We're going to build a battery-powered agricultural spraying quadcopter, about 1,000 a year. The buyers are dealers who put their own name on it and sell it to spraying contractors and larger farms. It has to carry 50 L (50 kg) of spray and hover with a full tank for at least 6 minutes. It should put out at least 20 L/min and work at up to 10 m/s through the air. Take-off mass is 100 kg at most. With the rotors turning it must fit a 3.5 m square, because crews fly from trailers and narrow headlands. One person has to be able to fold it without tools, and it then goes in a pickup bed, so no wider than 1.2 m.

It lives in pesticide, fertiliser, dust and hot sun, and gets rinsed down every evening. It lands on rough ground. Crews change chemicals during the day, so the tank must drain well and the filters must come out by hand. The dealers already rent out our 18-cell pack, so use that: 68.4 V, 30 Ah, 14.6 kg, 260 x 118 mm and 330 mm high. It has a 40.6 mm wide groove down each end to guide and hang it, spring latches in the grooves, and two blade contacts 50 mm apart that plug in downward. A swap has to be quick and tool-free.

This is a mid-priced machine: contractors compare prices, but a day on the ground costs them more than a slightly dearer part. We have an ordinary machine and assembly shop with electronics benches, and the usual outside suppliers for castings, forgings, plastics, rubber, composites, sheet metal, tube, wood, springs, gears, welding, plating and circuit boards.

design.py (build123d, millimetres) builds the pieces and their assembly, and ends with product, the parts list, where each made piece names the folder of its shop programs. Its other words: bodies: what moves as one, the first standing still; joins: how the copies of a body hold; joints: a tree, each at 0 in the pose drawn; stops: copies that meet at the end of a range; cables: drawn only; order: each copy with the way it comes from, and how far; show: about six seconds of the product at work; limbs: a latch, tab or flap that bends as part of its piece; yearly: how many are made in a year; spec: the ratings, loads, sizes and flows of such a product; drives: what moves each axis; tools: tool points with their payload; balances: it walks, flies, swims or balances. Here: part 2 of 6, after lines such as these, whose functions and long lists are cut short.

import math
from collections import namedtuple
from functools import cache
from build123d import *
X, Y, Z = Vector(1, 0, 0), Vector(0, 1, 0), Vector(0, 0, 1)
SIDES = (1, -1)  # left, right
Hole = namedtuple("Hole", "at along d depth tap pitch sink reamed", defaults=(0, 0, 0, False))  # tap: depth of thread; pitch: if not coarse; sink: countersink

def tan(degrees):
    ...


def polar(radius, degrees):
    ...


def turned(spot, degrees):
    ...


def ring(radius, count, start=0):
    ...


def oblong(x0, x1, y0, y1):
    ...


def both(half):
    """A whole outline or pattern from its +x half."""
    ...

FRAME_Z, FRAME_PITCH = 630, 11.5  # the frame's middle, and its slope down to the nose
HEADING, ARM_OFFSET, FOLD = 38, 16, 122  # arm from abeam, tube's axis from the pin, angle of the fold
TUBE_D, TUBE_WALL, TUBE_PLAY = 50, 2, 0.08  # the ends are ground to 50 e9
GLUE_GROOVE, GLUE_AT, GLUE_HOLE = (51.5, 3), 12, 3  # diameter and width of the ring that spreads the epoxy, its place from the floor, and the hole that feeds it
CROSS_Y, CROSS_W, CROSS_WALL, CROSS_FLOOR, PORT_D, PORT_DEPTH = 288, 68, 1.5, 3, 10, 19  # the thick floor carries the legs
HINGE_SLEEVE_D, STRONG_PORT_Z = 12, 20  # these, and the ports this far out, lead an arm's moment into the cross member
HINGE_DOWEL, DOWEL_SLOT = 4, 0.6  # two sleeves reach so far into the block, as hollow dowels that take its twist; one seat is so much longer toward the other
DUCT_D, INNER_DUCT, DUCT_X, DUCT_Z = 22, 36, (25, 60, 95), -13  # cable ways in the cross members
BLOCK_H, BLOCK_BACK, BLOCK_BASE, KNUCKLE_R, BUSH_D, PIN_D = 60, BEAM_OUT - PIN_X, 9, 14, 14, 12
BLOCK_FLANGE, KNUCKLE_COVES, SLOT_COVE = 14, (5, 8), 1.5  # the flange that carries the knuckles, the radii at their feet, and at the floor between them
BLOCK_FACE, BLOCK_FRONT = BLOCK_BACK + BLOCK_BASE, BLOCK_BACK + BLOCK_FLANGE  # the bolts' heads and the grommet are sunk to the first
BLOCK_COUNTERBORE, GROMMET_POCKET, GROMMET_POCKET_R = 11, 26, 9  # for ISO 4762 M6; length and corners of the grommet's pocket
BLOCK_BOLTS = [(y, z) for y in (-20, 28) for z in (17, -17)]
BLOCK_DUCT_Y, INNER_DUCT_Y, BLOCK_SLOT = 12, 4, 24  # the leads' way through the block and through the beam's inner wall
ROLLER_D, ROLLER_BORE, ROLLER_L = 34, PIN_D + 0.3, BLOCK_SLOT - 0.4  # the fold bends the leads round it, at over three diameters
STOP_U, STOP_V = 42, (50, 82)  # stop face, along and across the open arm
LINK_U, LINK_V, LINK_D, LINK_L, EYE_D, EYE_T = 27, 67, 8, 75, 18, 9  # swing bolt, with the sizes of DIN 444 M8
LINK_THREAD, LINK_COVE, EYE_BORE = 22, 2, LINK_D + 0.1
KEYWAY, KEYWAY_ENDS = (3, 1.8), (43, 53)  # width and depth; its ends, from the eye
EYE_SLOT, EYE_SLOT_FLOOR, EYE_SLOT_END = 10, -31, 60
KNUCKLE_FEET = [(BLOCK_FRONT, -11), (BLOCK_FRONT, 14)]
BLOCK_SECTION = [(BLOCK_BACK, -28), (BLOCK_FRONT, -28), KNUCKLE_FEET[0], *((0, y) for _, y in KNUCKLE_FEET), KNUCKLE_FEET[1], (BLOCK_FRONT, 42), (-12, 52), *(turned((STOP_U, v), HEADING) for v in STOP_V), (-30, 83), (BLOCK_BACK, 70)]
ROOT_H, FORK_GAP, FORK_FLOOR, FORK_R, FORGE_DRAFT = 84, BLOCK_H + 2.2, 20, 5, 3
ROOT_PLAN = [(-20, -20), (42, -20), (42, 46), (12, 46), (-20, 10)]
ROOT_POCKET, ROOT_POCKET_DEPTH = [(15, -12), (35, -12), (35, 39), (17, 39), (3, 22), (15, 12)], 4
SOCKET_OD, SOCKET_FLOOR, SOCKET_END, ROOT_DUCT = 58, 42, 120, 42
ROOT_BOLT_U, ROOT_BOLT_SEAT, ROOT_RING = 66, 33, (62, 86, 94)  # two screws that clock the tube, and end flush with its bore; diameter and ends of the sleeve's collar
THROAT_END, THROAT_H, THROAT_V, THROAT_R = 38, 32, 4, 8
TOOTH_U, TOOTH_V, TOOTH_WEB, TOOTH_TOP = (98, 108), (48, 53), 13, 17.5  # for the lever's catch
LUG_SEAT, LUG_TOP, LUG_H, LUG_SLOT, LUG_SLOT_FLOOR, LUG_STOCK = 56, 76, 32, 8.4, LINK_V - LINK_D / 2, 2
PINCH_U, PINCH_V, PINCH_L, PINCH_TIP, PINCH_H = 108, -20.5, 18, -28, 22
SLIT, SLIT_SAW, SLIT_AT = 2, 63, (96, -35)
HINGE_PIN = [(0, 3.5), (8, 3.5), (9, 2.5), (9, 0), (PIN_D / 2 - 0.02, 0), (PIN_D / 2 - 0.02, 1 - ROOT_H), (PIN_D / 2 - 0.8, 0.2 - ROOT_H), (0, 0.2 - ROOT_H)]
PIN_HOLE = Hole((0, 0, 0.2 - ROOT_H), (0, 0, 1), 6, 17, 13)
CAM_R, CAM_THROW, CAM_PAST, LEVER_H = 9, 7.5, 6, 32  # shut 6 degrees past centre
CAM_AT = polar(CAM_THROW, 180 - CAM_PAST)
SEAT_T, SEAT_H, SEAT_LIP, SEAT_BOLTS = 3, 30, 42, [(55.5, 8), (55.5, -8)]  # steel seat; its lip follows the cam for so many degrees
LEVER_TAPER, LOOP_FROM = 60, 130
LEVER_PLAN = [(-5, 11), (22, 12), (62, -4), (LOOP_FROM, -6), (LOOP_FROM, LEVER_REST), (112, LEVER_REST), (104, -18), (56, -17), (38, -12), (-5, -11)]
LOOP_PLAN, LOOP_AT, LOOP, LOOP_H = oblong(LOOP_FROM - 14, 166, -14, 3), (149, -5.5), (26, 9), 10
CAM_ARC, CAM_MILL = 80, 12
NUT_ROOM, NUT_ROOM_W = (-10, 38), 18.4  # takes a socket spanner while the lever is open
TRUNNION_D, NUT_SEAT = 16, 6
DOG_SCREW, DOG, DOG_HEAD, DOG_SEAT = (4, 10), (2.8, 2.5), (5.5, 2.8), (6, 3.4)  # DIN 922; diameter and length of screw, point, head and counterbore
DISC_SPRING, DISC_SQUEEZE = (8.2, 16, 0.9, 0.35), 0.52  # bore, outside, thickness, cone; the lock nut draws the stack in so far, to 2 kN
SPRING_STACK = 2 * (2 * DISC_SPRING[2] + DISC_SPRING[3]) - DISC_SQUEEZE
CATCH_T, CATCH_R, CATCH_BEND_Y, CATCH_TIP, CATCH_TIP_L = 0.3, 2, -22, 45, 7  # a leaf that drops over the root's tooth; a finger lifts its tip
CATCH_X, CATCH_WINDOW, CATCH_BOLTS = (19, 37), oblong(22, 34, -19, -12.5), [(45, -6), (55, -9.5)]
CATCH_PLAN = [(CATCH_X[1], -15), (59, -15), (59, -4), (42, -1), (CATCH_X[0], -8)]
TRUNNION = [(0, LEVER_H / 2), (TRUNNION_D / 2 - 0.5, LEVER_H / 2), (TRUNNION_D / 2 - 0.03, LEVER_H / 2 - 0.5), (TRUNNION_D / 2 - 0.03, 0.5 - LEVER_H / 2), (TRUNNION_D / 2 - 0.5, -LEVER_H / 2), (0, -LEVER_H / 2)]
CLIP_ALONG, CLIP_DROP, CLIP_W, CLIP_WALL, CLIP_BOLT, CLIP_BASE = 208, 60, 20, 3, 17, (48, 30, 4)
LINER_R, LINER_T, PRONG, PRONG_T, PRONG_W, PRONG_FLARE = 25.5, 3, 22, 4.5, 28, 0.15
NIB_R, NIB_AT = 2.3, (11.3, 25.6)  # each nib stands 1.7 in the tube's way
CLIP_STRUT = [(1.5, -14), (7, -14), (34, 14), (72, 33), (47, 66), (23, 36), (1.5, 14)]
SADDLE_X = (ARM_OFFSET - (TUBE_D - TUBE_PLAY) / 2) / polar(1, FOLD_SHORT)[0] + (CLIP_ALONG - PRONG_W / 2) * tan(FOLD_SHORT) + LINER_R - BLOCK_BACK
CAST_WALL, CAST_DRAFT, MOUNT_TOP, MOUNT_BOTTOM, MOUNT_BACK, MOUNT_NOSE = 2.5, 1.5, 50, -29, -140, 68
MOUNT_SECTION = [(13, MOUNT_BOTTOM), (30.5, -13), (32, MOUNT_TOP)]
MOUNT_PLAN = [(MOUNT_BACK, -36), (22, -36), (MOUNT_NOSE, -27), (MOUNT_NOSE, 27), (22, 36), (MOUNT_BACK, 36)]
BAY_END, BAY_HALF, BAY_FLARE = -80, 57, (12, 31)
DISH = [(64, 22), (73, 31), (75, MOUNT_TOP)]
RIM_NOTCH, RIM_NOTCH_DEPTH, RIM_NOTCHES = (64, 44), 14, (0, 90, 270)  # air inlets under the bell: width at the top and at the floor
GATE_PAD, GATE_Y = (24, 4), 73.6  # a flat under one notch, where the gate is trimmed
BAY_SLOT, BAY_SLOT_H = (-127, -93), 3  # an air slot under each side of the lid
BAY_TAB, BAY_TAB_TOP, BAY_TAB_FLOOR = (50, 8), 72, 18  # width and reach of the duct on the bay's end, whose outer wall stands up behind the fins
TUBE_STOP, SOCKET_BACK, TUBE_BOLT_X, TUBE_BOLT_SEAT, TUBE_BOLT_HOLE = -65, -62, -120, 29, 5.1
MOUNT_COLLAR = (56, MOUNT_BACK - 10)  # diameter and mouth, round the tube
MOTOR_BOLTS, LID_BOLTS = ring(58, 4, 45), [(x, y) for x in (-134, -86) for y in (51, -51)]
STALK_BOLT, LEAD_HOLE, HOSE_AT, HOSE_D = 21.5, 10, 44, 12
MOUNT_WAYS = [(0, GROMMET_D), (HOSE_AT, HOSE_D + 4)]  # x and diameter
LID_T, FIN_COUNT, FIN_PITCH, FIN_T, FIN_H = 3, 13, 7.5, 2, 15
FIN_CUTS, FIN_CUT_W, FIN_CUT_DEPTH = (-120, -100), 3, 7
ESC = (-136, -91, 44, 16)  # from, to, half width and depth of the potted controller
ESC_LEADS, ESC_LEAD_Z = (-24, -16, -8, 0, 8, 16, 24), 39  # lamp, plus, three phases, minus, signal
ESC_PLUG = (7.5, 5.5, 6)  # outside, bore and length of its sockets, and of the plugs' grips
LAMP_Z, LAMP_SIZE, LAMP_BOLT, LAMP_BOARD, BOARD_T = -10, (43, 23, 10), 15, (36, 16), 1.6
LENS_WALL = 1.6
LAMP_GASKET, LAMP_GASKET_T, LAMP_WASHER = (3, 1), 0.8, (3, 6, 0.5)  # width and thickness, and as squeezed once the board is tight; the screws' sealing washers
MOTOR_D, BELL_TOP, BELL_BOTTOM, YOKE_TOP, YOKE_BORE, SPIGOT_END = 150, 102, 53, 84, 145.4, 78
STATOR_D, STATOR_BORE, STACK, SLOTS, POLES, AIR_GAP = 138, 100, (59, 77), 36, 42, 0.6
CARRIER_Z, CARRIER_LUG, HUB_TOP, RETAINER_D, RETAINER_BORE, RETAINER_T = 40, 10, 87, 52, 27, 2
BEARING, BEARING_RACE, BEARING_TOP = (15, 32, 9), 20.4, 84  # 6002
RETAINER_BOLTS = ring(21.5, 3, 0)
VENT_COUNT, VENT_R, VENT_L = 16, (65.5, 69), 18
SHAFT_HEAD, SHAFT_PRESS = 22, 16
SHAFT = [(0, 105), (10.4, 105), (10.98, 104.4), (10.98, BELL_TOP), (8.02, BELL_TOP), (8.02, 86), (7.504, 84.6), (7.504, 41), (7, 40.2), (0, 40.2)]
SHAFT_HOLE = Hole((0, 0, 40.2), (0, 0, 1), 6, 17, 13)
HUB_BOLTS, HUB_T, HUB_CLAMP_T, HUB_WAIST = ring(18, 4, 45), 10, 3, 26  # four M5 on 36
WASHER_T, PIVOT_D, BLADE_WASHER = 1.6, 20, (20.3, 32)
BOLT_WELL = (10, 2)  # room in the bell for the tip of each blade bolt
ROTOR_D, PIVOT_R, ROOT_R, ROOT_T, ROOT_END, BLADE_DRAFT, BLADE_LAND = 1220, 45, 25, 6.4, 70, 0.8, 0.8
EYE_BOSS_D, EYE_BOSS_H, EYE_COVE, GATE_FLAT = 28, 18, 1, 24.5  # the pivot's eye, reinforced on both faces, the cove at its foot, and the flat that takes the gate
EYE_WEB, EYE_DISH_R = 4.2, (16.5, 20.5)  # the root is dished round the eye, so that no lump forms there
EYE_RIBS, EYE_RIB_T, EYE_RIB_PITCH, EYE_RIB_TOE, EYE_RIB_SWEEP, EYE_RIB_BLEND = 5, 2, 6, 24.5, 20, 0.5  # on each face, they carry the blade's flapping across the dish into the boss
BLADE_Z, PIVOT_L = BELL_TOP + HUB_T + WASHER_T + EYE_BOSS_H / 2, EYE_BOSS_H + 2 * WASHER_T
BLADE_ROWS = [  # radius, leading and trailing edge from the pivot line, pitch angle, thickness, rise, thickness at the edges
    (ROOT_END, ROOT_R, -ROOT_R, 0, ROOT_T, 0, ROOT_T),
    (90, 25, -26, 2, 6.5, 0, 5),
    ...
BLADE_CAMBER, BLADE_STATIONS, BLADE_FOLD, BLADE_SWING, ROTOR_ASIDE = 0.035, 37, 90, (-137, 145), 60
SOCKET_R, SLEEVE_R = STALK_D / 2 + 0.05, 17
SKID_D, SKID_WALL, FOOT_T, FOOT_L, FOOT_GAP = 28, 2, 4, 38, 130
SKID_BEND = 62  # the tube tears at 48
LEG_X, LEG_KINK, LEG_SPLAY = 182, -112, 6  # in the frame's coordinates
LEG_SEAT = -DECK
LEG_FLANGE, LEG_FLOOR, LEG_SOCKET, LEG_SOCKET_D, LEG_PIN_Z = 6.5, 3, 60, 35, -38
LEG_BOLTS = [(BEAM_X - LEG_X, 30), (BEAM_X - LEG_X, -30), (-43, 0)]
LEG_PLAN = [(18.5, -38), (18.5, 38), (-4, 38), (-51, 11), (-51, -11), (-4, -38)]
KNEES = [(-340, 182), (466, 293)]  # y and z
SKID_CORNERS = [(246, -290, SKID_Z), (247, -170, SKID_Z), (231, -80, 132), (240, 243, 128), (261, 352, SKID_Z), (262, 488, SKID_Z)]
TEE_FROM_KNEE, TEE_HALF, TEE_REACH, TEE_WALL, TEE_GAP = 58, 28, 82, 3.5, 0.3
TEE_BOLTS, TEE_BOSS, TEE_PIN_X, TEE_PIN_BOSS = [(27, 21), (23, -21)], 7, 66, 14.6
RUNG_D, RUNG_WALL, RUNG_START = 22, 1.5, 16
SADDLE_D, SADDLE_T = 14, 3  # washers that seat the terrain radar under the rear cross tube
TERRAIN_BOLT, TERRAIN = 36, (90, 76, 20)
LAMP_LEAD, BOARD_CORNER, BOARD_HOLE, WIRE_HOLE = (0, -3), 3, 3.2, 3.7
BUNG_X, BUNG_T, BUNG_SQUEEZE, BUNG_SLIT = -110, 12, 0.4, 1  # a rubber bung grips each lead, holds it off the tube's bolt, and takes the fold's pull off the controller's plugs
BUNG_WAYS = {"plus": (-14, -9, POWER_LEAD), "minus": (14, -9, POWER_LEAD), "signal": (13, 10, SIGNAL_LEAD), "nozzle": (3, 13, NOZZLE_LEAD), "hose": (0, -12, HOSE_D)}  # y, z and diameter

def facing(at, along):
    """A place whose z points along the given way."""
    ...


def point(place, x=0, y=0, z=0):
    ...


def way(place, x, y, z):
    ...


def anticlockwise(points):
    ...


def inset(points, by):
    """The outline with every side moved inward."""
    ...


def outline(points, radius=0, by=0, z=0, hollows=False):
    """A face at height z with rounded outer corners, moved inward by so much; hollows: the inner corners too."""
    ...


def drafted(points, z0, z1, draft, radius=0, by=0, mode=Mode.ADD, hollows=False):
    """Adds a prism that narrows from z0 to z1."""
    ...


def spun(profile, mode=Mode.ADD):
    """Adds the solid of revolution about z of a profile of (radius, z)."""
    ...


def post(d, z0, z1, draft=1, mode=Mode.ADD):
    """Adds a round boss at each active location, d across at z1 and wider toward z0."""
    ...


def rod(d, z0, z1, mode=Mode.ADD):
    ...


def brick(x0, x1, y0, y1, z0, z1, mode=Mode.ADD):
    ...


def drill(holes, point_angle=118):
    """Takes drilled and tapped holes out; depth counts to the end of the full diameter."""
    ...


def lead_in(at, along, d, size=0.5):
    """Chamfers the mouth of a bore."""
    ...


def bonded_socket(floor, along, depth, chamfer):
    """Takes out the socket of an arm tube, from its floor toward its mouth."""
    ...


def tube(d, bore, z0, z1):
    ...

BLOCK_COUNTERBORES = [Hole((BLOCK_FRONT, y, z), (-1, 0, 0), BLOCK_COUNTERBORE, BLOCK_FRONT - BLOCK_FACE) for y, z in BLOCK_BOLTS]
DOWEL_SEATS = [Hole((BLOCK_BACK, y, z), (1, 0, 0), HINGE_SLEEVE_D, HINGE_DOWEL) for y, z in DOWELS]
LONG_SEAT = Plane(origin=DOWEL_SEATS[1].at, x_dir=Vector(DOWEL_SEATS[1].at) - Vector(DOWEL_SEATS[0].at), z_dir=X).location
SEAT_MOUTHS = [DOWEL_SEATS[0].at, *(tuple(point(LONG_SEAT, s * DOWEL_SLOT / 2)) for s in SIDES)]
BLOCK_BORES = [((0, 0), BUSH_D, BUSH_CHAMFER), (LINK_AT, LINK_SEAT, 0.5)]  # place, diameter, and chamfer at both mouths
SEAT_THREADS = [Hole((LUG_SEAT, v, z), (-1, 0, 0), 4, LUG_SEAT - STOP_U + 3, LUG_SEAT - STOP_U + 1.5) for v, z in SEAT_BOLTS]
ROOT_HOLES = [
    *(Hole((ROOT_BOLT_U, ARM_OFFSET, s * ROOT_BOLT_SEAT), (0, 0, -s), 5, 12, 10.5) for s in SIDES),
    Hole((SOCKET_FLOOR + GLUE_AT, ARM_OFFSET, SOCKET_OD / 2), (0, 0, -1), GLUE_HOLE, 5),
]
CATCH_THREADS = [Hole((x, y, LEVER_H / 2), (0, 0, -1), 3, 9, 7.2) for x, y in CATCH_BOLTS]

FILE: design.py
def block_section():
    with BuildSketch() as section:
        Polygon(*BLOCK_SECTION, align=None)
        Circle(KNUCKLE_R)
        fillet([v for v in section.vertices() if Vector(v).length > KNUCKLE_R + 1 and all((Vector(v) - Vector(foot)).length > 1 for foot in KNUCKLE_FEET)], 1.5)
        for foot, radius in zip(KNUCKLE_FEET, KNUCKLE_COVES):
            fillet(section.vertices().sort_by_distance(foot)[0], radius)
    return section.sketch


def make_hinge_block():
    with BuildPart() as block:
        extrude(block_section(), BLOCK_H / 2, both=True)
        extrude(Plane.XZ * outline(oblong(BLOCK_FRONT, 2 * KNUCKLE_R, -BLOCK_SLOT / 2, BLOCK_SLOT / 2), SLOT_COVE), 24, both=True, mode=Mode.SUBTRACT)  # the cables pass between two knuckles
        with BuildSketch(Plane.YZ.offset(BLOCK_FACE)):  # room for the grommet's lip
            with Locations((BLOCK_DUCT_Y, 0)):
                RectangleRounded(GROMMET_POCKET, BLOCK_SLOT, GROMMET_POCKET_R)
        extrude(amount=BLOCK_FLANGE, mode=Mode.SUBTRACT)
        with BuildSketch(Plane.YZ.offset(EYE_SLOT_FLOOR)):  # room for the link's eye
            with Locations((EYE_SLOT_END + 25, 0)):
                SlotCenterToCenter(50, EYE_SLOT)
        extrude(amount=40, mode=Mode.SUBTRACT)
        drill([Hole((BLOCK_FACE, y, z), (-1, 0, 0), 6.6, BLOCK_BASE) for y, z in BLOCK_BOLTS] + [Hole((BLOCK_FACE, BLOCK_DUCT_Y, 0), (-1, 0, 0), DUCT_D, BLOCK_BASE)])
        drill([*BLOCK_COUNTERBORES, DOWEL_SEATS[0]], 180)
        with BuildSketch(Plane(LONG_SEAT)):
            SlotCenterToCenter(DOWEL_SLOT, HINGE_SLEEVE_D)
        extrude(amount=HINGE_DOWEL, mode=Mode.SUBTRACT)
        for mouth in SEAT_MOUTHS:
            lead_in(mouth, X, HINGE_SLEEVE_D, 0.3)
        for (x, y), d, size in BLOCK_BORES:
            with Locations((x, y)):
                Cylinder(d / 2, BLOCK_H, mode=Mode.SUBTRACT)
            for s in SIDES:
                lead_in((x, y, s * BLOCK_H / 2), -Z * s, d, size)
    return block.part


def root_forging():
    with BuildPart() as forging:
        for s in SIDES:
            drafted(ROOT_PLAN, 0, s * ROOT_H / 2, FORGE_DRAFT, 9)
            drafted(ROOT_POCKET, s * ROOT_H / 2, s * (ROOT_H / 2 - ROOT_POCKET_DEPTH), 10, 3, mode=Mode.SUBTRACT)
            drafted(oblong(STOP_U - LUG_STOCK, LUG_SEAT + LUG_STOCK, ARM_OFFSET, LUG_TOP), 0, s * LUG_H / 2, FORGE_DRAFT, 4)
            drafted(oblong(PINCH_U - PINCH_L / 2, PINCH_U + PINCH_L / 2, PINCH_TIP, 0), 0, s * PINCH_H / 2, FORGE_DRAFT, 4)
            drafted(oblong(*TOOTH_U, ARM_OFFSET, TOOTH_V[1]), 0, s * TOOTH_WEB, FORGE_DRAFT, 2, -0.2)
            drafted(oblong(*TOOTH_U, *TOOTH_V), 0, s * TOOTH_TOP, FORGE_DRAFT, 2)
            with Locations((ROOT_BOLT_U, ARM_OFFSET)):
                post(11, s * SOCKET_OD / 4, s * ROOT_BOLT_SEAT, 2 * FORGE_DRAFT)
        collar, near, far = ROOT_RING
        sleeve = [(0, FORK_FLOOR), (SOCKET_OD / 2, FORK_FLOOR), (SOCKET_OD / 2, near), (collar / 2, near + 2), (collar / 2, far - 2), (SOCKET_OD / 2, far), (SOCKET_OD / 2, SOCKET_END + 4), (0, SOCKET_END + 4)]
        revolve(Pos(0, ARM_OFFSET) * outline([(u, r) for r, u in sleeve]), Axis((0, ARM_OFFSET, 0), X))
        for s in SIDES:  # draft on the sleeve's end
            split(bisect_by=Plane(origin=(SOCKET_END + 2.6, 0, 0), z_dir=(1, 0, s * tan(FORGE_DRAFT))), keep=Keep.BOTTOM)
    return forging.part


def make_arm_root():
    with BuildPart() as root:
        add(root_forging())
        brick(SOCKET_END, SOCKET_END + 9, -20, 50, -35, 35, Mode.SUBTRACT)
        bonded_socket((SOCKET_FLOOR, ARM_OFFSET, 0), X, SOCKET_END - SOCKET_FLOOR, 0.8)
        with Locations(Pos(0, ARM_OFFSET, 0) * Rot(0, 90, 0)):
            rod(ROOT_DUCT, 0, SOCKET_FLOOR, Mode.SUBTRACT)
        extrude(Plane.XZ * outline(oblong(-50, FORK_FLOOR, -FORK_GAP / 2, FORK_GAP / 2), FORK_R), 60, both=True, mode=Mode.SUBTRACT)
        brick(STOP_U - 3, STOP_U, STOP_V[0] - 2, LUG_TOP + 1, -LUG_H, LUG_H, Mode.SUBTRACT)  # stop face
        brick(LUG_SEAT, LUG_SEAT + 3, STOP_V[0] - 2, LUG_TOP + 1, -LUG_H, LUG_H, Mode.SUBTRACT)  # the cam's seat
        brick(STOP_U - 1, LUG_SEAT + 1, LUG_SLOT_FLOOR, LUG_TOP + 1, -LUG_SLOT / 2, LUG_SLOT / 2, Mode.SUBTRACT)
        with BuildSketch():  # slit of the tube clamp
            with Locations((SLIT_AT[0] + 30, SLIT_AT[1])):
                SlotCenterToCenter(60, SLIT_SAW)
        extrude(amount=SLIT / 2, both=True, mode=Mode.SUBTRACT)
        extrude(Plane.XZ.offset(-THROAT_V) * outline(oblong(0, THROAT_END, -THROAT_H / 2, THROAT_H / 2), THROAT_R), 30, mode=Mode.SUBTRACT)
        drill([Hole((PINCH_U, PINCH_V, PINCH_H / 2), (0, 0, -1), 5.5, PINCH_H), *ROOT_HOLES, *SEAT_THREADS])
        Cylinder(PIN_D / 2, ROOT_H, mode=Mode.SUBTRACT)
        for s in SIDES:
            lead_in((0, 0, s * ROOT_H / 2), -Z * s, PIN_D)
    return root.part


def make_latch_seat():
    """Hardened and greased; its lip keeps the cam from rolling out, and the shut link in its slot."""
    face, middle, radius = LUG_SEAT + SEAT_T, LINK_V + CAM_AT[1], CAM_R + 0.1
    cup = [Vector(face + radius, middle) + Vector(polar(radius, 180 - SEAT_LIP * k / 2)) for k in range(3)]
    with BuildPart() as seat:
        with BuildSketch():
            with BuildLine():
                ThreePointArc(*cup)
                Polyline(cup[-1], (cup[-1].X, LUG_TOP), (LUG_SEAT, LUG_TOP), (LUG_SEAT, STOP_V[0] - 1.5), (face, STOP_V[0] - 1.5), cup[0])
            make_face()
        extrude(amount=SEAT_H / 2, both=True)
        brick(LUG_SEAT - 1, face + radius, LUG_SLOT_FLOOR - 0.5, LUG_TOP + 1, -LUG_SLOT / 2 - 0.3, LUG_SLOT / 2 + 0.3, Mode.SUBTRACT)
        with Locations(*(facing((LUG_SEAT, v, z), X) for v, z in SEAT_BOLTS)):
            rod(4.5, 0, SEAT_T, Mode.SUBTRACT)
    return seat.part


def make_hinge_pin():
    with BuildPart() as pin:
        spun(HINGE_PIN)
        drill([PIN_HOLE])
    return pin.part


def make_pin_roller():
    with BuildPart() as roller:
        add(tube(ROLLER_D, ROLLER_BORE, -ROLLER_L / 2, ROLLER_L / 2))
        chamfer(roller.edges().filter_by(GeomType.CIRCLE), 0.5)
    return roller.part


def lever_forging():
    with BuildPart() as forging:
        for s in SIDES:
            drafted(LEVER_PLAN, 0, s * LEVER_H / 2, FORGE_DRAFT, 3)
            drafted(LOOP_PLAN, 0, s * LOOP_H / 2, FORGE_DRAFT, 6)
            with Locations(CAM_AT):
                post(2 * CAM_R + 2, 0, s * LEVER_H / 2, FORGE_DRAFT)
        with BuildSketch(Plane.XZ):  # the handle thins toward its tip
            for s in SIDES:
                Polygon(*anticlockwise([(LEVER_TAPER, s * LEVER_H / 2), (LOOP_FROM, s * LOOP_H / 2), (200, s * LOOP_H / 2), (200, s * LEVER_H / 2)]), align=None)
        extrude(amount=40, both=True, mode=Mode.SUBTRACT)
    return forging.part


def make_latch_lever():
    with BuildPart() as lever:
        add(lever_forging())
        with BuildSketch():
            path = Edge.make_three_point_arc(*(Vector(CAM_AT) + Vector(polar(CAM_R + CAM_MILL / 2, 180 + a)) for a in (-CAM_ARC, 0, CAM_ARC)))
            SlotArc(path, CAM_MILL)  # the cam's face
            with Locations(LOOP_AT):  # finger loop
                SlotOverall(*LOOP)
        extrude(amount=LEVER_H, both=True, mode=Mode.SUBTRACT)
        with BuildSketch(Plane.XZ):  # the fork round the link and its nut
            Rectangle(2 * CAM_R, LUG_SLOT, align=(Align.MAX, Align.CENTER))
            with Locations((sum(NUT_ROOM) / 2, 0)):
                RectangleRounded(NUT_ROOM[1] - NUT_ROOM[0], NUT_ROOM_W, LUG_SLOT / 2)
        extrude(amount=30, both=True, mode=Mode.SUBTRACT)
        Cylinder(TRUNNION_D / 2, LEVER_H, mode=Mode.SUBTRACT)
        lead_in((0, 0, LEVER_H / 2), -Z, TRUNNION_D)
        drill(CATCH_THREADS)
    return lever.part


def catch_blank(end):
    """The catch's outline, with its tip as far as y = end."""
    with BuildSketch() as blank:
        add(outline([*CATCH_PLAN, *((x, end) for x in CATCH_X)], 0.8, hollows=True))
        add(outline(CATCH_WINDOW, 1), mode=Mode.SUBTRACT)
        with Locations(*CATCH_BOLTS):
            Circle(1.7, mode=Mode.SUBTRACT)
    return blank.face()


def make_latch_catch():
    centre, out = Vector(CATCH_BEND_Y, CATCH_T + CATCH_R), Vector(polar(CATCH_TIP_L, 180 - CATCH_TIP))
    inner, outer = ([centre + Vector(polar(radius, 270 - CATCH_TIP * k / 2)) for k in range(3)] for radius in (CATCH_R, CATCH_R + CATCH_T))
    with BuildPart() as catch:
        extrude(catch_blank(CATCH_BEND_Y - 2), CATCH_T)
        split(bisect_by=Plane.XZ.offset(-CATCH_BEND_Y), keep=Keep.BOTTOM)
        with BuildSketch(Plane.YZ.offset(CATCH_X[0])):
            with BuildLine():
                ThreePointArc(*inner)
                Polyline(inner[-1], inner[-1] + out, outer[-1] + out, outer[-1])
                ThreePointArc(*outer)
                Line(outer[0], inner[0])
            make_face()
        extrude(amount=CATCH_X[1] - CATCH_X[0])
    return catch.part


def make_latch_spring():
    """Two nested pairs of discs, rim to rim, as squeezed."""
    bore, d, thick, _ = DISC_SPRING
    with BuildPart() as stack:
        spun([(bore / 2, 0), (d / 2, SPRING_STACK / 2 - 2 * thick), (d / 2, SPRING_STACK / 2 + 2 * thick), (bore / 2, SPRING_STACK)])
    return stack.part


TRUNNION_SPOT = Hole((TRUNNION_D / 2, 0, 0), (-1, 0, 0), 18, TRUNNION_D / 2 - NUT_SEAT)
DOG_COUNTERBORE = Hole((0, 0, LEVER_H / 2), (0, 0, -1), *DOG_SEAT)
TRUNNION_HOLES = [Hole((NUT_SEAT, 0, 0), (-1, 0, 0), LINK_D + 0.2, TRUNNION_D), Hole((0, 0, LEVER_H / 2 - DOG_SEAT[1]), (0, 0, -1), DOG_SCREW[0], LEVER_H / 2 - DOG_SEAT[1], DOG_SCREW[1] + 1)]


def make_trunnion():
    """It slides on the link. Its screw is tight on its own head, and the dog point runs free in the keyway, which keeps the lever square"""
    with BuildPart() as trunnion:
        spun(TRUNNION)
        drill([TRUNNION_SPOT, DOG_COUNTERBORE, *TRUNNION_HOLES], 180)
    return trunnion.part


LINK_TIP = [(LINK_D / 2 - 1, LINK_L), (LINK_D / 2, LINK_L - 1)]
LINK_CENTRE = 2.5  # for the tailstock


def make_swing_bolt():
    """z runs along the shank, x through the eye."""
    (wide, deep), (near, far) = KEYWAY, KEYWAY_ENDS
    with BuildPart() as bolt:
        Sphere(EYE_D / 2)
        spun([(0, LINK_L - LINK_CENTRE / 2), (LINK_CENTRE / 2, LINK_L), *LINK_TIP, (LINK_D / 2, 0), (0, 0)])
        fillet([edge for edge in bolt.edges().filter_by(GeomType.CIRCLE) if 1 < edge.arc_center.Z < EYE_D / 2], LINK_COVE)
        Box(EYE_T, 2 * EYE_D, 2 * LINK_L, mode=Mode.INTERSECT)
        Cylinder(EYE_BORE / 2, EYE_T, rotation=(0, 90, 0), mode=Mode.SUBTRACT)
        with BuildSketch(Plane.YZ.offset(LINK_D / 2 - deep)):
            with Locations((0, (near + far) / 2)):
                SlotOverall(far - near, wide, rotation=90)
        extrude(amount=deep, mode=Mode.SUBTRACT)
    return bolt.part


def prong(inner, outer, reach=PRONG):
    """The C of a clip between two radii, about the saddle's middle; its tips flare."""
    flare = (reach - PRONG / 2) * PRONG_FLARE
    with BuildSketch(mode=Mode.PRIVATE) as band:
        with BuildLine():
            ThreePointArc((0, outer), (-outer, 0), (0, -outer))
            Polyline((0, -outer), (PRONG / 2, -outer), (reach, -outer - flare), (reach, -inner - flare), (PRONG / 2, -inner), (0, -inner))
            ThreePointArc((0, -inner), (-inner, 0), (0, inner))
            Polyline((0, inner), (PRONG / 2, inner), (reach, inner + flare), (reach, outer + flare), (PRONG / 2, outer), (0, outer))
        make_face()
    return band.face()


def make_stowage_clip():
    """Its outline lies in x and y; z runs along the folded arm."""
    seat, (length, height, thick) = LINER_R + LINER_T, CLIP_BASE
    with BuildPart() as pockets:
        for s in SIDES:
            drafted(CLIP_STRUT, s * CLIP_W / 2, s * CLIP_WALL / 2, 1, by=CLIP_WALL - 0.3)
        for s in SIDES:
            with Locations((SADDLE_X, CLIP_DROP)):
                post(2 * (seat + PRONG_T) - 0.2, 0, s * CLIP_W / 2, mode=Mode.SUBTRACT)
    with BuildPart() as clip:
        for s in SIDES:
            drafted(CLIP_STRUT, 0, s * (CLIP_W / 2 - 0.5), 1)
        with Locations((SADDLE_X, CLIP_DROP)):
            Cylinder(seat + 2, CLIP_W, mode=Mode.SUBTRACT)
        add(pockets.part, mode=Mode.SUBTRACT)
        for s in SIDES:
            loft([Pos(SADDLE_X, CLIP_DROP, z) * prong(seat + by, seat + PRONG_T - by, PRONG - by) for z, by in ((0, 0), (s * PRONG_W / 2, PRONG_W / 2 * tan(0.7)))], ruled=True)
            drafted(oblong(-1, thick, -height / 2, height / 2), 0, s * length / 2, 0.6)
        split(bisect_by=Plane.YZ, keep=Keep.TOP)
        with Locations(*(facing((0, 0, s * CLIP_BOLT), X) for s in SIDES)):
            rod(5.5, 0, thick + 1, Mode.SUBTRACT)
    return clip.part


def liner_section():
    with BuildSketch() as section:
        add(prong(LINER_R, LINER_R + LINER_T))
        with Locations(*((NIB_AT[0], s * NIB_AT[1]) for s in SIDES)):  # nibs that keep the tube in
            Circle(NIB_R)
    return section.sketch


def make_clip_liner():
    with BuildPart() as liner:
        extrude(liner_section(), PRONG_W / 2, both=True)
    return liner.part


def arm_tube(k):
    """Woven carbon with an insulating glass ply at both ends, bought cut, ground and drilled; z runs from the root's floor. Its two holes set the rotor's axis."""
    place, reach = tube_place(k), REACHES[k]
    with BuildPart() as part:
        add(tube(TUBE_D - TUBE_PLAY, TUBE_D - 2 * TUBE_WALL, 0, reach + TUBE_STOP - SOCKET_FLOOR))
        chamfer(part.edges().filter_by(GeomType.CIRCLE), 0.5)
        with Locations(facing((0, 0, reach + TUBE_BOLT_X - SOCKET_FLOOR), Y), place.inverse() * ROOTS[k] * Pos(ROOT_BOLT_U, ARM_OFFSET, 0)):
            Cylinder(TUBE_BOLT_HOLE / 2, TUBE_D + 2, mode=Mode.SUBTRACT)
    return part.part


def make_front_tube():
    return arm_tube(0)


def make_front_right_tube():
    return arm_tube(1)


def make_rear_tube():
    return arm_tube(2)


def make_rear_right_tube():
    return arm_tube(3)


# ================================================================ landing gear
FRAME = Pos(0, 0, FRAME_Z) * Rot(FRAME_PITCH, 0, 0)
KINKS = [point(FRAME, LEG_X, end * CROSS_Y, LEG_KINK) for end in (-1, 1)]
KNEE_POINTS = [Vector(LEG_X + math.hypot(y - kink.Y, z - kink.Z) * tan(LEG_SPLAY), y, z) for kink, (y, z) in zip(KINKS, KNEES)]

LEG_TOPS = [point(FRAME, LEG_X, end * CROSS_Y, LEG_SEAT - LEG_FLOOR) for end in (-1, 1)]
SKID_PATH = [LEG_TOPS[0], KINKS[0], KNEE_POINTS[0], *(Vector(p) for p in SKID_CORNERS), KNEE_POINTS[1], KINKS[1], LEG_TOPS[1]]
TEE_POINTS = [knee + (kink - knee).normalized() * TEE_FROM_KNEE for kink, knee in zip(KINKS, KNEE_POINTS)]


def make_left_skid():
    with BuildPart() as skid:
        with BuildLine():
            FilletPolyline(*SKID_PATH, radius=SKID_BEND)
        with BuildSketch(Plane(origin=SKID_PATH[0], z_dir=SKID_PATH[1] - SKID_PATH[0])):
            Circle(SKID_D / 2)
            Circle(SKID_D / 2 - SKID_WALL, mode=Mode.SUBTRACT)
        sweep()
        with Locations(*(FRAME * facing((LEG_X, end * CROSS_Y, LEG_SEAT + LEG_PIN_Z), X) for end in (-1, 1))):
            Cylinder(2.75, SKID_D + 2, mode=Mode.SUBTRACT)
    return skid.part


def make_right_skid():
    with BuildPart() as skid:
        add(mirror(make_left_skid(), Plane.YZ, mode=Mode.PRIVATE))
    return skid.part


LEG_FLAT = LEG_SOCKET_D / 2 - 1.2
LEG_PIN_HOLES = [Hole((LEG_SOCKET_D / 2 + 1, 0, LEG_PIN_Z), (-1, 0, 0), 5.5, LEG_SOCKET_D + 3)]
LEG_SPOTS = [Hole((s * (LEG_FLAT + 2), 0, LEG_PIN_Z), (-s, 0, 0), 11, 2) for s in SIDES]


def leg_socket_casting():
    with BuildPart() as casting:
        drafted(LEG_PLAN, 0, -LEG_FLANGE, 3, 7)
        post(LEG_SOCKET_D - 1, -1, -LEG_SOCKET, 0.8)
        for s in SIDES:  # gussets beside the inner bolt
            loft([outline(oblong(-46, -12, s * 8.5 - 1.8, s * 8.5 + 1.8), z=-1), outline(oblong(-14, -12.5, s * 8.5 - 1, s * 8.5 + 1), z=10 - LEG_SOCKET)], ruled=True)
        post(SKID_D - 3, -LEG_SOCKET, -LEG_FLOOR, 1.2, Mode.SUBTRACT)
        post(16, 0, -LEG_FLOOR - 1, -5, Mode.SUBTRACT)
        with Locations(*LEG_BOLTS):
            post(5.5, -LEG_FLANGE, 0, 2, Mode.SUBTRACT)
    return casting.part


def make_leg_socket():
    with BuildPart() as socket:
        add(leg_socket_casting())
        rod(2 * SOCKET_R, -LEG_SOCKET, -LEG_FLOOR, Mode.SUBTRACT)
        lead_in((0, 0, -LEG_SOCKET), Z, 2 * SOCKET_R)
        drill(LEG_SPOTS, 180)
        drill(LEG_PIN_HOLES)
    return socket.part


def tee_body(by=0):
    """Sleeve and branch of a tee; the leg leans in its x-y plane and the halves part along z."""
    with BuildPart() as body:
        with Locations(Rot(0, 0, -LEG_SPLAY) * Rot(90, 0, 0)):
            Cylinder(SKID_D / 2 + TEE_WALL - by, 3 * TEE_HALF)
        with Locations(Rot(0, 90, 0)):
            rod(RUNG_D + 2 * (TEE_WALL - by), 0, TEE_REACH + 5)
    return body.part


def make_tee_half():
    corner = [turned((x, y * TEE_HALF), -LEG_SPLAY) for x, y in ((-19, 1), (-19, -1), (28, -1), (28, 1))]
    plan = [*corner[:3], (60, -15.5), (TEE_REACH, -15.5), (TEE_REACH, 15.5), (60, 15.5), corner[3]]
    with BuildPart() as half:
        add(tee_body())
        drafted([turned((10, -TEE_HALF), -LEG_SPLAY), corner[2], (62, -12), (62, 12), corner[3], turned((10, TEE_HALF), -LEG_SPLAY)], 0, TEE_WALL, 2, by=0.3)
        with Locations(*TEE_BOLTS):
            post(9, 0, TEE_BOSS, 2)
        with Locations((TEE_PIN_X, 0)):
            post(9, 8, TEE_PIN_BOSS, 2)
        drafted(plan, TEE_GAP, 25, 1, mode=Mode.INTERSECT)
        add(tee_body(TEE_WALL), mode=Mode.SUBTRACT)
        with Locations(*TEE_BOLTS, (TEE_PIN_X, 0)):
            post(4.5, 20, 0, 0.6, Mode.SUBTRACT)
    return half.part


def make_tee_other_half():
    with BuildPart() as half:
        add(mirror(make_tee_half(), Plane.XY, mode=Mode.PRIVATE))
    return half.part


def rung_half(end):
    return round(TEE_POINTS[end].X - RUNG_START)


def rung_holes(end):
    """For the tees' bolts; in the rear tube also two upright ones for the terrain radar."""
    upright = way(tee_place(end, 1).inverse(), 0, 0, 1)
    radar = [Hole(tuple(X * s * TERRAIN_BOLT + upright * RUNG_D / 2), tuple(-upright), 4.2, RUNG_D + 1) for s in SIDES]
    return [Hole((s * (TEE_POINTS[end].X - TEE_PIN_X), 0, RUNG_D / 2), (0, 0, -1), 4.5, RUNG_D + 1) for s in SIDES] + radar * end


def cross_tube(end):
    with BuildPart() as part:
        with BuildSketch(Plane.YZ):
            Circle(RUNG_D / 2)
            Circle(RUNG_D / 2 - RUNG_WALL, mode=Mode.SUBTRACT)
        extrude(amount=rung_half(end), both=True)
        drill(rung_holes(end))
    return part.part


def make_front_cross_tube():
    return cross_tube(0)


def make_rear_cross_tube():
    return cross_tube(1)


def make_saddle_washer():
    """Origin on the tube's axis, which is x."""
    with BuildPart() as saddle:
        add(tube(SADDLE_D, 4.3, RUNG_D / 2 - 4, RUNG_D / 2 + SADDLE_T))
        Cylinder(RUNG_D / 2, 2 * SADDLE_D, rotation=(0, 90, 0), mode=Mode.SUBTRACT)
    return saddle.part


def foot_section():
    with BuildSketch() as section:
        Circle(SKID_D / 2 + FOOT_T)
        Circle(SKID_D / 2, mode=Mode.SUBTRACT)
        Polygon((0, 0), polar(60, 90 - FOOT_GAP / 2), polar(60, 90 + FOOT_GAP / 2), align=None, mode=Mode.SUBTRACT)
    return section.sketch


def make_foot():
    with BuildPart() as foot:
        extrude(foot_section(), FOOT_L / 2, both=True)
    return foot.part


def make_foot_tie():
    """Drawn tight, it sinks flush into the rubber."""
    with BuildPart() as tie:
        add(tube(SKID_D + 2 * FOOT_T, SKID_D + 2 * FOOT_T - 2, -1.8, 1.8))
        brick(-3, 3, SKID_D / 2 + FOOT_T - 0.5, SKID_D / 2 + FOOT_T + 4, -3, 3)
    return tie.part


# ================================================================ drives
def mount_body(by=0):
    """The mount's outside, or with by the room in it, which is open above."""
    top = MOUNT_TOP + by
    section = inset(both([*MOUNT_SECTION[:-1], (MOUNT_SECTION[-1][0], MOUNT_TOP + 2 * by)]), by)
    with BuildPart() as body:
        extrude(Plane.YZ * outline(section), 150, both=True)
        drafted(MOUNT_PLAN, top, MOUNT_BOTTOM - 1, CAST_DRAFT, 5, by, Mode.INTERSECT)
        lean = lambda z: (top - z) * tan(CAST_DRAFT) + 0.3
        rows = [(BAY_FLARE[0] + 1.2 * by, 28), (BAY_FLARE[1] + 0.5 * by, BAY_HALF - 1), (top, BAY_HALF)]
        loft([outline(oblong(MOUNT_BACK + lean(z), BAY_END - lean(z), -half, half), 5, by, z) for z, half in rows], ruled=True)
        spun(inset([(-by, DISH[0][1]), *DISH[:-1], (DISH[-1][0], top + by), (-by, top + by)], by))
    return body.part


LAMP_FACE = Pos(MOUNT_NOSE - (MOUNT_TOP - LAMP_Z) * tan(CAST_DRAFT), 0, LAMP_Z) * Rot(0, CAST_DRAFT, 0) * Plane.YZ.location
MOUNT_THREADS = [
    *(Hole((x, y, MOUNT_TOP), (0, 0, -1), 3, 10, 8) for x, y in LID_BOLTS),
    *(Hole((s * STALK_BOLT, 0, MOUNT_BOTTOM), (0, 0, 1), 4, 13, 11.5) for s in SIDES),
    *(Hole(tuple(point(LAMP_FACE, s * LAMP_BOLT)), tuple(way(LAMP_FACE, 0, 0, -1)), 3, 9, 7.5) for s in SIDES),
    Hole(tuple(point(LAMP_FACE, *LAMP_LEAD)), tuple(way(LAMP_FACE, 0, 0, -1)), 6, 4),
    Hole((TUBE_BOLT_X, TUBE_BOLT_SEAT, 0), (0, -1, 0), TUBE_BOLT_HOLE, 2 * TUBE_BOLT_SEAT + 1),
    Hole((TUBE_STOP - GLUE_AT, 0, MOUNT_BOTTOM), (0, 0, 1), GLUE_HOLE, 5),
]
MOUNT_SPOTS = [Hole((TUBE_BOLT_X, s * (TUBE_BOLT_SEAT + 3), 0), (0, -s, 0), 11, 3) for s in SIDES]


def mount_core_pin():
    """What the die's slide leaves open for the tube."""
    with BuildPart() as pin:
        with Locations(Rot(0, 90, 0)):
            post(TUBE_D - 3, MOUNT_COLLAR[1] - 5, TUBE_STOP - 0.5, 0.9)
            post(TUBE_D - 7, TUBE_STOP - 1, SOCKET_BACK, 3)
    return pin.part


def mount_vents():
    """What the die's upper half leaves open in the walls."""
    rim, top, (wide, reach) = DISH[-1][0], MOUNT_TOP, BAY_TAB
    with BuildPart() as vents:
        drafted(oblong(MOUNT_BACK - reach + CAST_WALL, MOUNT_BACK + 3 * CAST_WALL, CAST_WALL - wide / 2, wide / 2 - CAST_WALL), top, BAY_TAB_FLOOR, CAST_DRAFT, 1.5)
        with Locations(Rot(0, 90, 0)):  # the duct ends on the tube's socket
            rod(MOUNT_COLLAR[0], MOUNT_COLLAR[1], SOCKET_BACK, Mode.SUBTRACT)
        for angle in RIM_NOTCHES:
            rows = zip(RIM_NOTCH, (top, top - RIM_NOTCH_DEPTH), (rim + 5, rim + 4))
            loft([outline([turned(p, angle) for p in oblong(rim - 12, out, -w / 2, w / 2)], z=z) for w, z, out in rows], ruled=True)
        for s in SIDES:
            drafted(oblong(*BAY_SLOT, s * (BAY_HALF - 5), s * (BAY_HALF + 3)), top, top - BAY_SLOT_H, 10)
    return vents.part


def mount_casting():
    with BuildPart() as fittings:
        with Locations(Rot(0, 90, 0)):  # the tube's socket
            rod(TUBE_D + 2 * CAST_WALL + 1, MOUNT_BACK, SOCKET_BACK + 3)
        brick(MOUNT_BACK, SOCKET_BACK + 3, -34, 34, MOUNT_BOTTOM, BAY_FLARE[0])
        split(bisect_by=Plane(origin=(SOCKET_BACK - 1, 0, 0), z_dir=(1, 0, tan(CAST_DRAFT))), keep=Keep.BOTTOM)
        with Locations(*MOTOR_BOLTS):
            post(10.5, DISH[0][1], CARRIER_Z, 2)
        for x, y in LID_BOLTS:  # pads for the lid's screws, run into the walls
            drafted(oblong(x - 5, x + 5, math.copysign(BAY_HALF, y), y - math.copysign(5, y)), BAY_FLARE[0], MOUNT_TOP, 1, 2)
        with Locations(*((s * STALK_BOLT, 0) for s in SIDES)):
            post(8, MOUNT_BOTTOM, MOUNT_BOTTOM + 10, 3)
        for s in SIDES:  # pads for the lamp's screws
            drafted(oblong(MOUNT_NOSE - 8.5, MOUNT_NOSE + 2, s * LAMP_BOLT - 4, s * LAMP_BOLT + 4), MOUNT_BOTTOM, LAMP_Z + 5, CAST_DRAFT)
        add(mount_body(CAST_WALL / 2), mode=Mode.INTERSECT)
    with BuildPart() as casting:
        add(mount_body())
        add(mount_body(CAST_WALL), mode=Mode.SUBTRACT)
        add(fittings.part)
        with Locations(Rot(0, 90, 0)):
            post(MOUNT_COLLAR[0], MOUNT_BACK + CAST_WALL + 1, MOUNT_COLLAR[1], CAST_DRAFT)
        half, face = BAY_TAB[0] / 2, MOUNT_BACK - BAY_TAB[1]
        loft([Plane.YZ.offset(x) * outline(oblong(by - half, half - by, 0, MOUNT_TOP)) for x, by in ((MOUNT_BACK + CAST_WALL, -0.3), (face, 0))], ruled=True)
        drafted(oblong(face, face + CAST_WALL, -half, half), MOUNT_TOP, BAY_TAB_TOP, 1)
        sill = MOUNT_TOP - RIM_NOTCH_DEPTH
        drafted(oblong(-GATE_PAD[0] / 2, GATE_PAD[0] / 2, GATE_Y - CAST_WALL, GATE_Y), sill, sill - GATE_PAD[1], 0.5)
        add([mount_core_pin(), mount_vents()], mode=Mode.SUBTRACT)
        with Locations(*MOTOR_BOLTS):
            post(5.5, CARRIER_Z, DISH[0][1] - 1, 1.5, Mode.SUBTRACT)
        for x, d in MOUNT_WAYS:  # for the nozzle's lead and hose; drains on the front arms
            with Locations((x, 0)):
                post(d, MOUNT_BOTTOM + CAST_WALL + 1, MOUNT_BOTTOM - 1, 4, Mode.SUBTRACT)
    return casting.part


def make_motor_mount():
    with BuildPart() as mount:
        add(mount_casting())
        bonded_socket((TUBE_STOP, 0, 0), -X, TUBE_STOP - MOUNT_COLLAR[1], 0.5)
        drill(MOUNT_SPOTS, 180)
        drill(MOUNT_THREADS)
    return mount.part


LID_HOLES = [Hole((x, y, MOUNT_TOP + LID_T), (0, 0, -1), 3.4, LID_T + 1) for x, y in LID_BOLTS]


def lid_section():
    with BuildSketch(Plane.YZ) as section:
        with Locations((0, MOUNT_TOP + LID_T / 2)):
            RectangleRounded(2 * BAY_HALF, LID_T, 0.5)
        with Locations((0, MOUNT_TOP + (LID_T + FIN_H + 1) / 2)):
            with GridLocations(FIN_PITCH, 0, FIN_COUNT, 1):
                RectangleRounded(FIN_T, LID_T + FIN_H - 1, 0.8)
    return section.sketch


def make_controller_lid():
    with BuildPart() as lid:
        extrude(Pos(MOUNT_BACK, 0, 0) * lid_section(), BAY_END - MOUNT_BACK, dir=X)
        with Locations(*((x, 0, MOUNT_TOP + LID_T + FIN_H) for x in FIN_CUTS)):
            Box(FIN_CUT_W, 2 * BAY_HALF, 2 * FIN_CUT_DEPTH, mode=Mode.SUBTRACT)
        drill(LID_HOLES)
    return lid.part


def make_speed_controller():
    back, front, half, deep = ESC
    with BuildPart() as unit:
        extrude(outline(oblong(back, front, -half, half), 3, z=MOUNT_TOP - deep), deep)
        with Locations(*(facing((front, y, ESC_LEAD_Z), X) for y in ESC_LEADS)):  # coded sockets of its leads
            rod(ESC_PLUG[0], -1, ESC_PLUG[2])
            rod(ESC_PLUG[1], 0, ESC_PLUG[2], Mode.SUBTRACT)
    return unit.part


def make_lead_plug():
    d, pin, length = ESC_PLUG
    with BuildPart() as plug:
        rod(pin, 0, length)
        rod(d, length, 2 * length)
    return plug.part


def make_lead_bung():
    """Its x and y are the drive's y and z. The leads are laid in through slits."""
    with BuildPart() as bung:
        rod(TUBE_D - 2 * TUBE_WALL + BUNG_SQUEEZE, 0, BUNG_T)
        chamfer(bung.edges().filter_by(GeomType.CIRCLE).sort_by(Axis.Z)[0], 1)
        for y, z, d in BUNG_WAYS.values():
            with Locations(Pos(y, z) * Rot(0, 0, math.degrees(math.atan2(z, y)))):
                rod(d - BUNG_SQUEEZE, 0, BUNG_T, Mode.SUBTRACT)
                brick(0, TUBE_D / 2, -BUNG_SLIT / 2, BUNG_SLIT / 2, 0, BUNG_T, Mode.SUBTRACT)
    return bung.part


def lens_body(by=0):
    wide, high, deep = LAMP_SIZE
    with BuildPart() as body:
        drafted(oblong(-wide / 2, wide / 2, -high / 2, high / 2), -by, deep - by, 5, 5, by)
        if by == LENS_WALL:
            fillet(body.edges().group_by(Axis.Z)[-1], LENS_WALL / 2)
    return body.part


def make_lamp_lens():
    with BuildPart() as lens:
        add(lens_body())
        add(lens_body(LENS_WALL), mode=Mode.SUBTRACT)
        split(bisect_by=Plane.XY.offset(LAMP_GASKET_T), keep=Keep.TOP)
        with Locations(*((s * LAMP_BOLT, 0) for s in SIDES)):  # they press the board onto the mount
            post(6, LAMP_SIZE[2] - 1, BOARD_T, 1)
            post(3.4, LAMP_SIZE[2] + 1, 0, 0.6, Mode.SUBTRACT)
    return lens.part


def lamp_gasket_edge(by=0):
    wide, high, _ = LAMP_SIZE
    return outline(oblong(-wide / 2, wide / 2, -high / 2, high / 2), 5, by)


def make_lamp_gasket():
    with BuildPart() as gasket:
        extrude(lamp_gasket_edge() - lamp_gasket_edge(LAMP_GASKET[0]), LAMP_GASKET[1], dir=Z)
    return gasket.part


def bare_board(size, bolts, wires=()):
    with BuildPart() as board:
        with BuildSketch():
            RectangleRounded(*size, BOARD_CORNER)
            with Locations(*bolts):
                Circle(BOARD_HOLE / 2, mode=Mode.SUBTRACT)
            for wire in wires:
                with Locations(wire):
                    Circle(WIRE_HOLE / 2, mode=Mode.SUBTRACT)
        extrude(amount=BOARD_T)
    return board.part


def make_lamp_board():
    return bare_board(LAMP_BOARD, both([(LAMP_BOLT, 0)]))


CARRIER_STOCK = 0.5
CARRIER_THREADS = [*(Hole((x, y, CARRIER_Z), (0, 0, 1), 5, CARRIER_LUG + 3, CARRIER_LUG + 1.6) for x, y in MOTOR_BOLTS), *(Hole((x, y, CARRIER_Z), (0, 0, 1), 3, 9, 7) for x, y in RETAINER_BOLTS)]


def carrier_casting():
    base, seat, hub = CARRIER_Z - CARRIER_STOCK, STATOR_BORE / 2, BEARING[1] / 2
    with BuildPart() as casting:
        spun([(hub - 0.4, base), (seat + 2.5, base), (seat + 2, STACK[0] + 0.4), (seat + 0.9, STACK[0] + 0.4), (seat + 0.4, STACK[1]), (seat - 2, STACK[1]), (seat - 3, CARRIER_Z + 3), (hub + 4, CARRIER_Z + 3), (hub + 2.8, HUB_TOP), (RETAINER_BORE / 2, HUB_TOP), (RETAINER_BORE / 2 + 0.2, BEARING_TOP - 0.4), (hub - 1.4, BEARING_TOP - 0.4)])
        for angle in range(0, 360, 60):  # ribs from the hub to the rim
            drafted([turned(p, angle) for p in oblong(hub + 2, seat - 1.5, -1.6, 1.6)], CARRIER_Z, STACK[0] + 8, 1.4)
        with Locations(*ring(35, 6, 30)):  # ways for air and leads
            post(18, CARRIER_Z + 4, base, 4, Mode.SUBTRACT)
        for x, y in MOTOR_BOLTS:
            angle = math.degrees(math.atan2(y, x))
            drafted([turned(p, angle) for p in oblong(seat - 1, math.hypot(x, y) + 5.5, -5.5, 5.5)], base, CARRIER_Z + CARRIER_LUG, 2, 2)
        with Locations(*MOTOR_BOLTS):
            post(3.2, base, CARRIER_Z + CARRIER_LUG, 2, Mode.SUBTRACT)
        with Locations(*RETAINER_BOLTS):
            post(6, CARRIER_Z, CARRIER_Z + 12, 2)
    return casting.part


def make_stator_carrier():
    with BuildPart() as carrier:
        add(carrier_casting())
        rod(140, CARRIER_Z - 2, CARRIER_Z, Mode.SUBTRACT)
        spun([(STATOR_BORE / 2 - 0.03, STACK[0]), (60, STACK[0]), (60, STACK[1] + 1), (STATOR_BORE / 2 - 1.53, STACK[1] + 1), (STATOR_BORE / 2 - 0.03, STACK[1] - 0.5)], Mode.SUBTRACT)
        rod(BEARING[1], CARRIER_Z, BEARING_TOP, Mode.SUBTRACT)
        lead_in((0, 0, CARRIER_Z), Z, BEARING[1])
        drill(CARRIER_THREADS)
    return carrier.part


def make_stator():
    low, high = STACK
    with BuildPart() as stator:
        with BuildSketch(Plane.XY.offset(low)):
            Circle(STATOR_D / 2)
            with PolarLocations(STATOR_D / 2, SLOTS, 180 / SLOTS):
                Rectangle(2 * 13, 2.2, mode=Mode.SUBTRACT)
            Circle(STATOR_BORE / 2, mode=Mode.SUBTRACT)
        extrude(amount=high - low)
        with Locations((0, 0, (low + high) / 2)):
            with PolarLocations(61, SLOTS):  # coils
                Box(12, 7, high - low + 10)
    return stator.part


def make_magnet_ring():
    with BuildPart() as magnets:
        with BuildSketch(Plane.XY.offset(STACK[0])):
            Circle(YOKE_BORE / 2 - 0.03)
            Circle(STATOR_D / 2 + AIR_GAP, mode=Mode.SUBTRACT)
            with PolarLocations(STATOR_D / 2 + AIR_GAP, POLES):
                Rectangle(4.6, 1.5, mode=Mode.SUBTRACT)
        extrude(amount=STACK[1] - STACK[0])
    return magnets.part


YOKE_CHAMFER = 0.4
YOKE_OUT, YOKE_IN = ([(r + inward, YOKE_TOP), (r, YOKE_TOP - YOKE_CHAMFER), (r, BELL_BOTTOM + YOKE_CHAMFER), (r + inward, BELL_BOTTOM)] for r, inward in ((MOTOR_D / 2, -YOKE_CHAMFER), (YOKE_BORE / 2, YOKE_CHAMFER)))


def make_rotor_yoke():
    with BuildPart() as yoke:
        spun([*YOKE_OUT, *YOKE_IN[::-1]])
    return yoke.part


CAP_THREADS = [Hole((x, y, BELL_TOP), (0, 0, -1), 5, 14, 12.6) for x, y in HUB_BOLTS]
NOSE_R = BEARING_RACE / 2 - 0.2

BELL_SECTION = [
    (7.6, BELL_TOP), *((MOTOR_D / 2 - inward, z) for inward, z in ((6, BELL_TOP), (0.4, BELL_TOP - 5), (0, YOKE_TOP - 0.5), (1.7, YOKE_TOP - 0.5), (1.9, SPIGOT_END), (4.4, SPIGOT_END), (4.8, YOKE_TOP + 2), (5.2, BELL_TOP - 6), (8.5, BELL_TOP - CAST_WALL))),
    (12, BELL_TOP - CAST_WALL), (NOSE_R + 0.9, HUB_TOP + 1), (NOSE_R + 0.5, BEARING_TOP - 0.5), (7.1, BEARING_TOP - 0.5),
]


def rotor_cap_casting():
    edge, under = MOTOR_D / 2, BELL_TOP - CAST_WALL
    with BuildPart() as casting:
        spun(BELL_SECTION)
        with Locations(*HUB_BOLTS):
            post(9, under + 1, BELL_TOP - 11, 2)
            post(3.2, BELL_TOP, BELL_TOP - 11, 2, Mode.SUBTRACT)
        for angle in range(0, 360, 45):  # ribs, which also pump the cooling air
            drafted([turned(p, angle) for p in oblong(21 if angle % 90 else 11, edge - 9, -1.2, 1.2)], under + 1, under - 7, 2)
        with PolarLocations(PIVOT_R, 2):
            post(BOLT_WELL[0] + 2 * CAST_WALL, under + 1, under - BOLT_WELL[1], 2)
            post(BOLT_WELL[0], BELL_TOP, BELL_TOP - BOLT_WELL[1], 3, Mode.SUBTRACT)
        for k in range(VENT_COUNT):  # vents round the rim
            drafted([turned(p, 360 * (k + 0.5) / VENT_COUNT) for p in oblong(*VENT_R, -VENT_L / 2, VENT_L / 2)], BELL_TOP + 0.5, under - 4, 3, 1, mode=Mode.SUBTRACT)
    return casting.part


def make_rotor_cap():
    spigot = YOKE_BORE / 2 - 0.03
    with BuildPart() as cap:
        add(rotor_cap_casting())
        spun([(spigot - 1.5, SPIGOT_END - 1), (80, SPIGOT_END - 1), (80, YOKE_TOP), (spigot, YOKE_TOP), (spigot, SPIGOT_END + 0.5)], Mode.SUBTRACT)
        rod(30, BEARING_TOP - 1, BEARING_TOP, Mode.SUBTRACT)
        rod(SHAFT_PRESS, BEARING_TOP, BELL_TOP, Mode.SUBTRACT)
        drill(CAP_THREADS)
    return cap.part


def make_rotor_shaft():
    with BuildPart() as shaft:
        spun(SHAFT)
        drill([SHAFT_HOLE])
    return shaft.part


SPACER_Z = (CARRIER_Z + BEARING[2], BEARING_TOP - BEARING[2])
SPACER, INNER_SPACER = (BEARING[1] - 0.1, 28, *SPACER_Z), (20, 15.5, *SPACER_Z)


def make_bearing_spacer():
    return tube(*SPACER)


def make_inner_spacer():  # keeps the shaft screw's pull off the balls
    return tube(*INNER_SPACER)


def make_bearing_retainer():
    with BuildPart() as retainer:
        with BuildSketch():
            Circle(RETAINER_D / 2)
            Circle(RETAINER_BORE / 2, mode=Mode.SUBTRACT)
            with Locations(*RETAINER_BOLTS):
                Circle(1.7, mode=Mode.SUBTRACT)
        extrude(amount=RETAINER_T)
    return retainer.part


def hub_outline(waist):
    """Round both blade pivots, swelling or narrowing to the waist."""
    with BuildSketch() as sketch:
        with BuildLine():
            ThreePointArc((PIVOT_R, -ROOT_R), (PIVOT_R + ROOT_R, 0), (PIVOT_R, ROOT_R))
            ThreePointArc((PIVOT_R, ROOT_R), (0, waist), (-PIVOT_R, ROOT_R))
            ThreePointArc((-PIVOT_R, ROOT_R), (-PIVOT_R - ROOT_R, 0), (-PIVOT_R, -ROOT_R))
            ThreePointArc((-PIVOT_R, -ROOT_R), (0, -waist), (PIVOT_R, -ROOT_R))
        make_face()
    return sketch.sketch


HUB_HOLES = [Hole((0, 0, HUB_T), (0, 0, -1), SHAFT_HEAD, HUB_T + 1), *(Hole((x, y, HUB_T), (0, 0, -1), 5.5, HUB_T + 1) for x, y in HUB_BOLTS), *(Hole((s * PIVOT_R, 0, HUB_T), (0, 0, -1), 8, HUB_T + 4, HUB_T + 2.5) for s in SIDES)]


def make_hub_plate():
    with BuildPart() as plate:
        extrude(hub_outline(HUB_WAIST), HUB_T)
        drill(HUB_HOLES)
    return plate.part


def make_hub_clamp():
    with BuildPart() as clamp:
        with BuildSketch():
            add(hub_outline(ROOT_R - 3))
            with Locations(*both([(PIVOT_R, 0)])):
                Circle(4.15, mode=Mode.SUBTRACT)
        extrude(amount=HUB_CLAMP_T)
    return clamp.part


PIVOT_OUT = [(PIVOT_D / 2 - 0.43, PIVOT_L), (PIVOT_D / 2 - 0.03, PIVOT_L - 0.4), (PIVOT_D / 2 - 0.03, 0)]
PIVOT_BORE = 8.2


def make_blade_sleeve():
    with BuildPart() as sleeve:
        spun([*PIVOT_OUT, (PIVOT_BORE / 2, 0), (PIVOT_BORE / 2, PIVOT_L)])
    return sleeve.part


def blade_stations():
    """The rows at even steps, on smooth curves that never overshoot them."""
    rates = [[(v - u) / (b[0] - a[0]) for u, v in zip(a, b)] for a, b in zip(BLADE_ROWS, BLADE_ROWS[1:])]
    slopes = [rates[0], *([2 * p * q / (p + q) if p * q > 0 else 0 for p, q in zip(a, b)] for a, b in zip(rates, rates[1:])), rates[-1]]
    for i in range(BLADE_STATIONS):
        radius = BLADE_ROWS[0][0] + (BLADE_ROWS[-1][0] - BLADE_ROWS[0][0]) * i / (BLADE_STATIONS - 1)
        k = max(n for n, row in enumerate(BLADE_ROWS[:-1]) if row[0] <= radius)
        h = BLADE_ROWS[k + 1][0] - BLADE_ROWS[k][0]
        t = (radius - BLADE_ROWS[k][0]) / h
        yield [(1 + 2 * t) * (1 - t) ** 2 * a + t * (1 - t) ** 2 * h * p + t * t * (3 - 2 * t) * b + t * t * (t - 1) * h * q for a, b, p, q in zip(BLADE_ROWS[k], BLADE_ROWS[k + 1], slopes[k], slopes[k + 1])]


def blade_section(row):
    """Points of the back, of the middle line and of the face, from the leading edge to the trailing edge. It is thickest at a sixth of the chord, which keeps its mass forward, against flutter."""
    radius, lead, trail, angle, thick, rise, land = row
    back, middle, face, lean = [], [], [], land / 2 * tan(BLADE_DRAFT)
    for s in (0, 0.03, 0.1, 0.22, 0.4, 0.6, 0.8, 1):
        y = lead + (trail - lead) * s
        z = rise + y * tan(angle) + 4 * BLADE_CAMBER * min(angle / 7, 1) * (lead - trail) * s * (1 - s)
        half = land / 2 + (thick - land) * 1.53 * s ** 0.4 * (1 - s) ** 2.2
        for points, side in ((back, 1), (middle, 0), (face, -1)):
            points.append(Vector(radius - PIVOT_R, y + abs(side) * lean * (2 * s - 1), z + side * half))
    return back, middle, face


def curve(points):
    return Edge.make_spline(points, parameters=list(range(len(points))))


BLADE_EYE = Hole((0, 0, EYE_BOSS_H / 2), (0, 0, -1), PIVOT_D, EYE_BOSS_H + 8, reamed=True)


def eye_ribs():
    """Blended into the boss, they sweep down into the root's faces."""
    foot = EYE_BOSS_D / 2 + (EYE_BOSS_H - EYE_WEB) / 2 * tan(BLADE_DRAFT)
    with BuildPart() as ribs:
        with BuildSketch(Plane.XY.offset(EYE_WEB / 2)) as plan:
            Circle(foot)
            with GridLocations(0, EYE_RIB_PITCH, 1, EYE_RIBS):
                Rectangle(ROOT_R, EYE_RIB_T, align=(Align.MIN, Align.CENTER))
            fillet(plan.vertices().filter_by_position(Axis.X, 0, foot), EYE_RIB_BLEND)
        extrude(amount=(EYE_BOSS_H - EYE_WEB) / 2, taper=BLADE_DRAFT)
        with BuildSketch(Plane.XZ):
            with Locations((EYE_RIB_TOE + EYE_RIB_SWEEP, ROOT_T / 2 + EYE_RIB_SWEEP)):
                SlotCenterToCenter(2 * EYE_RIB_SWEEP, 2 * EYE_RIB_SWEEP)
        extrude(amount=ROOT_R, both=True, mode=Mode.SUBTRACT)
        mirror(about=Plane.XY)
    return ribs.part
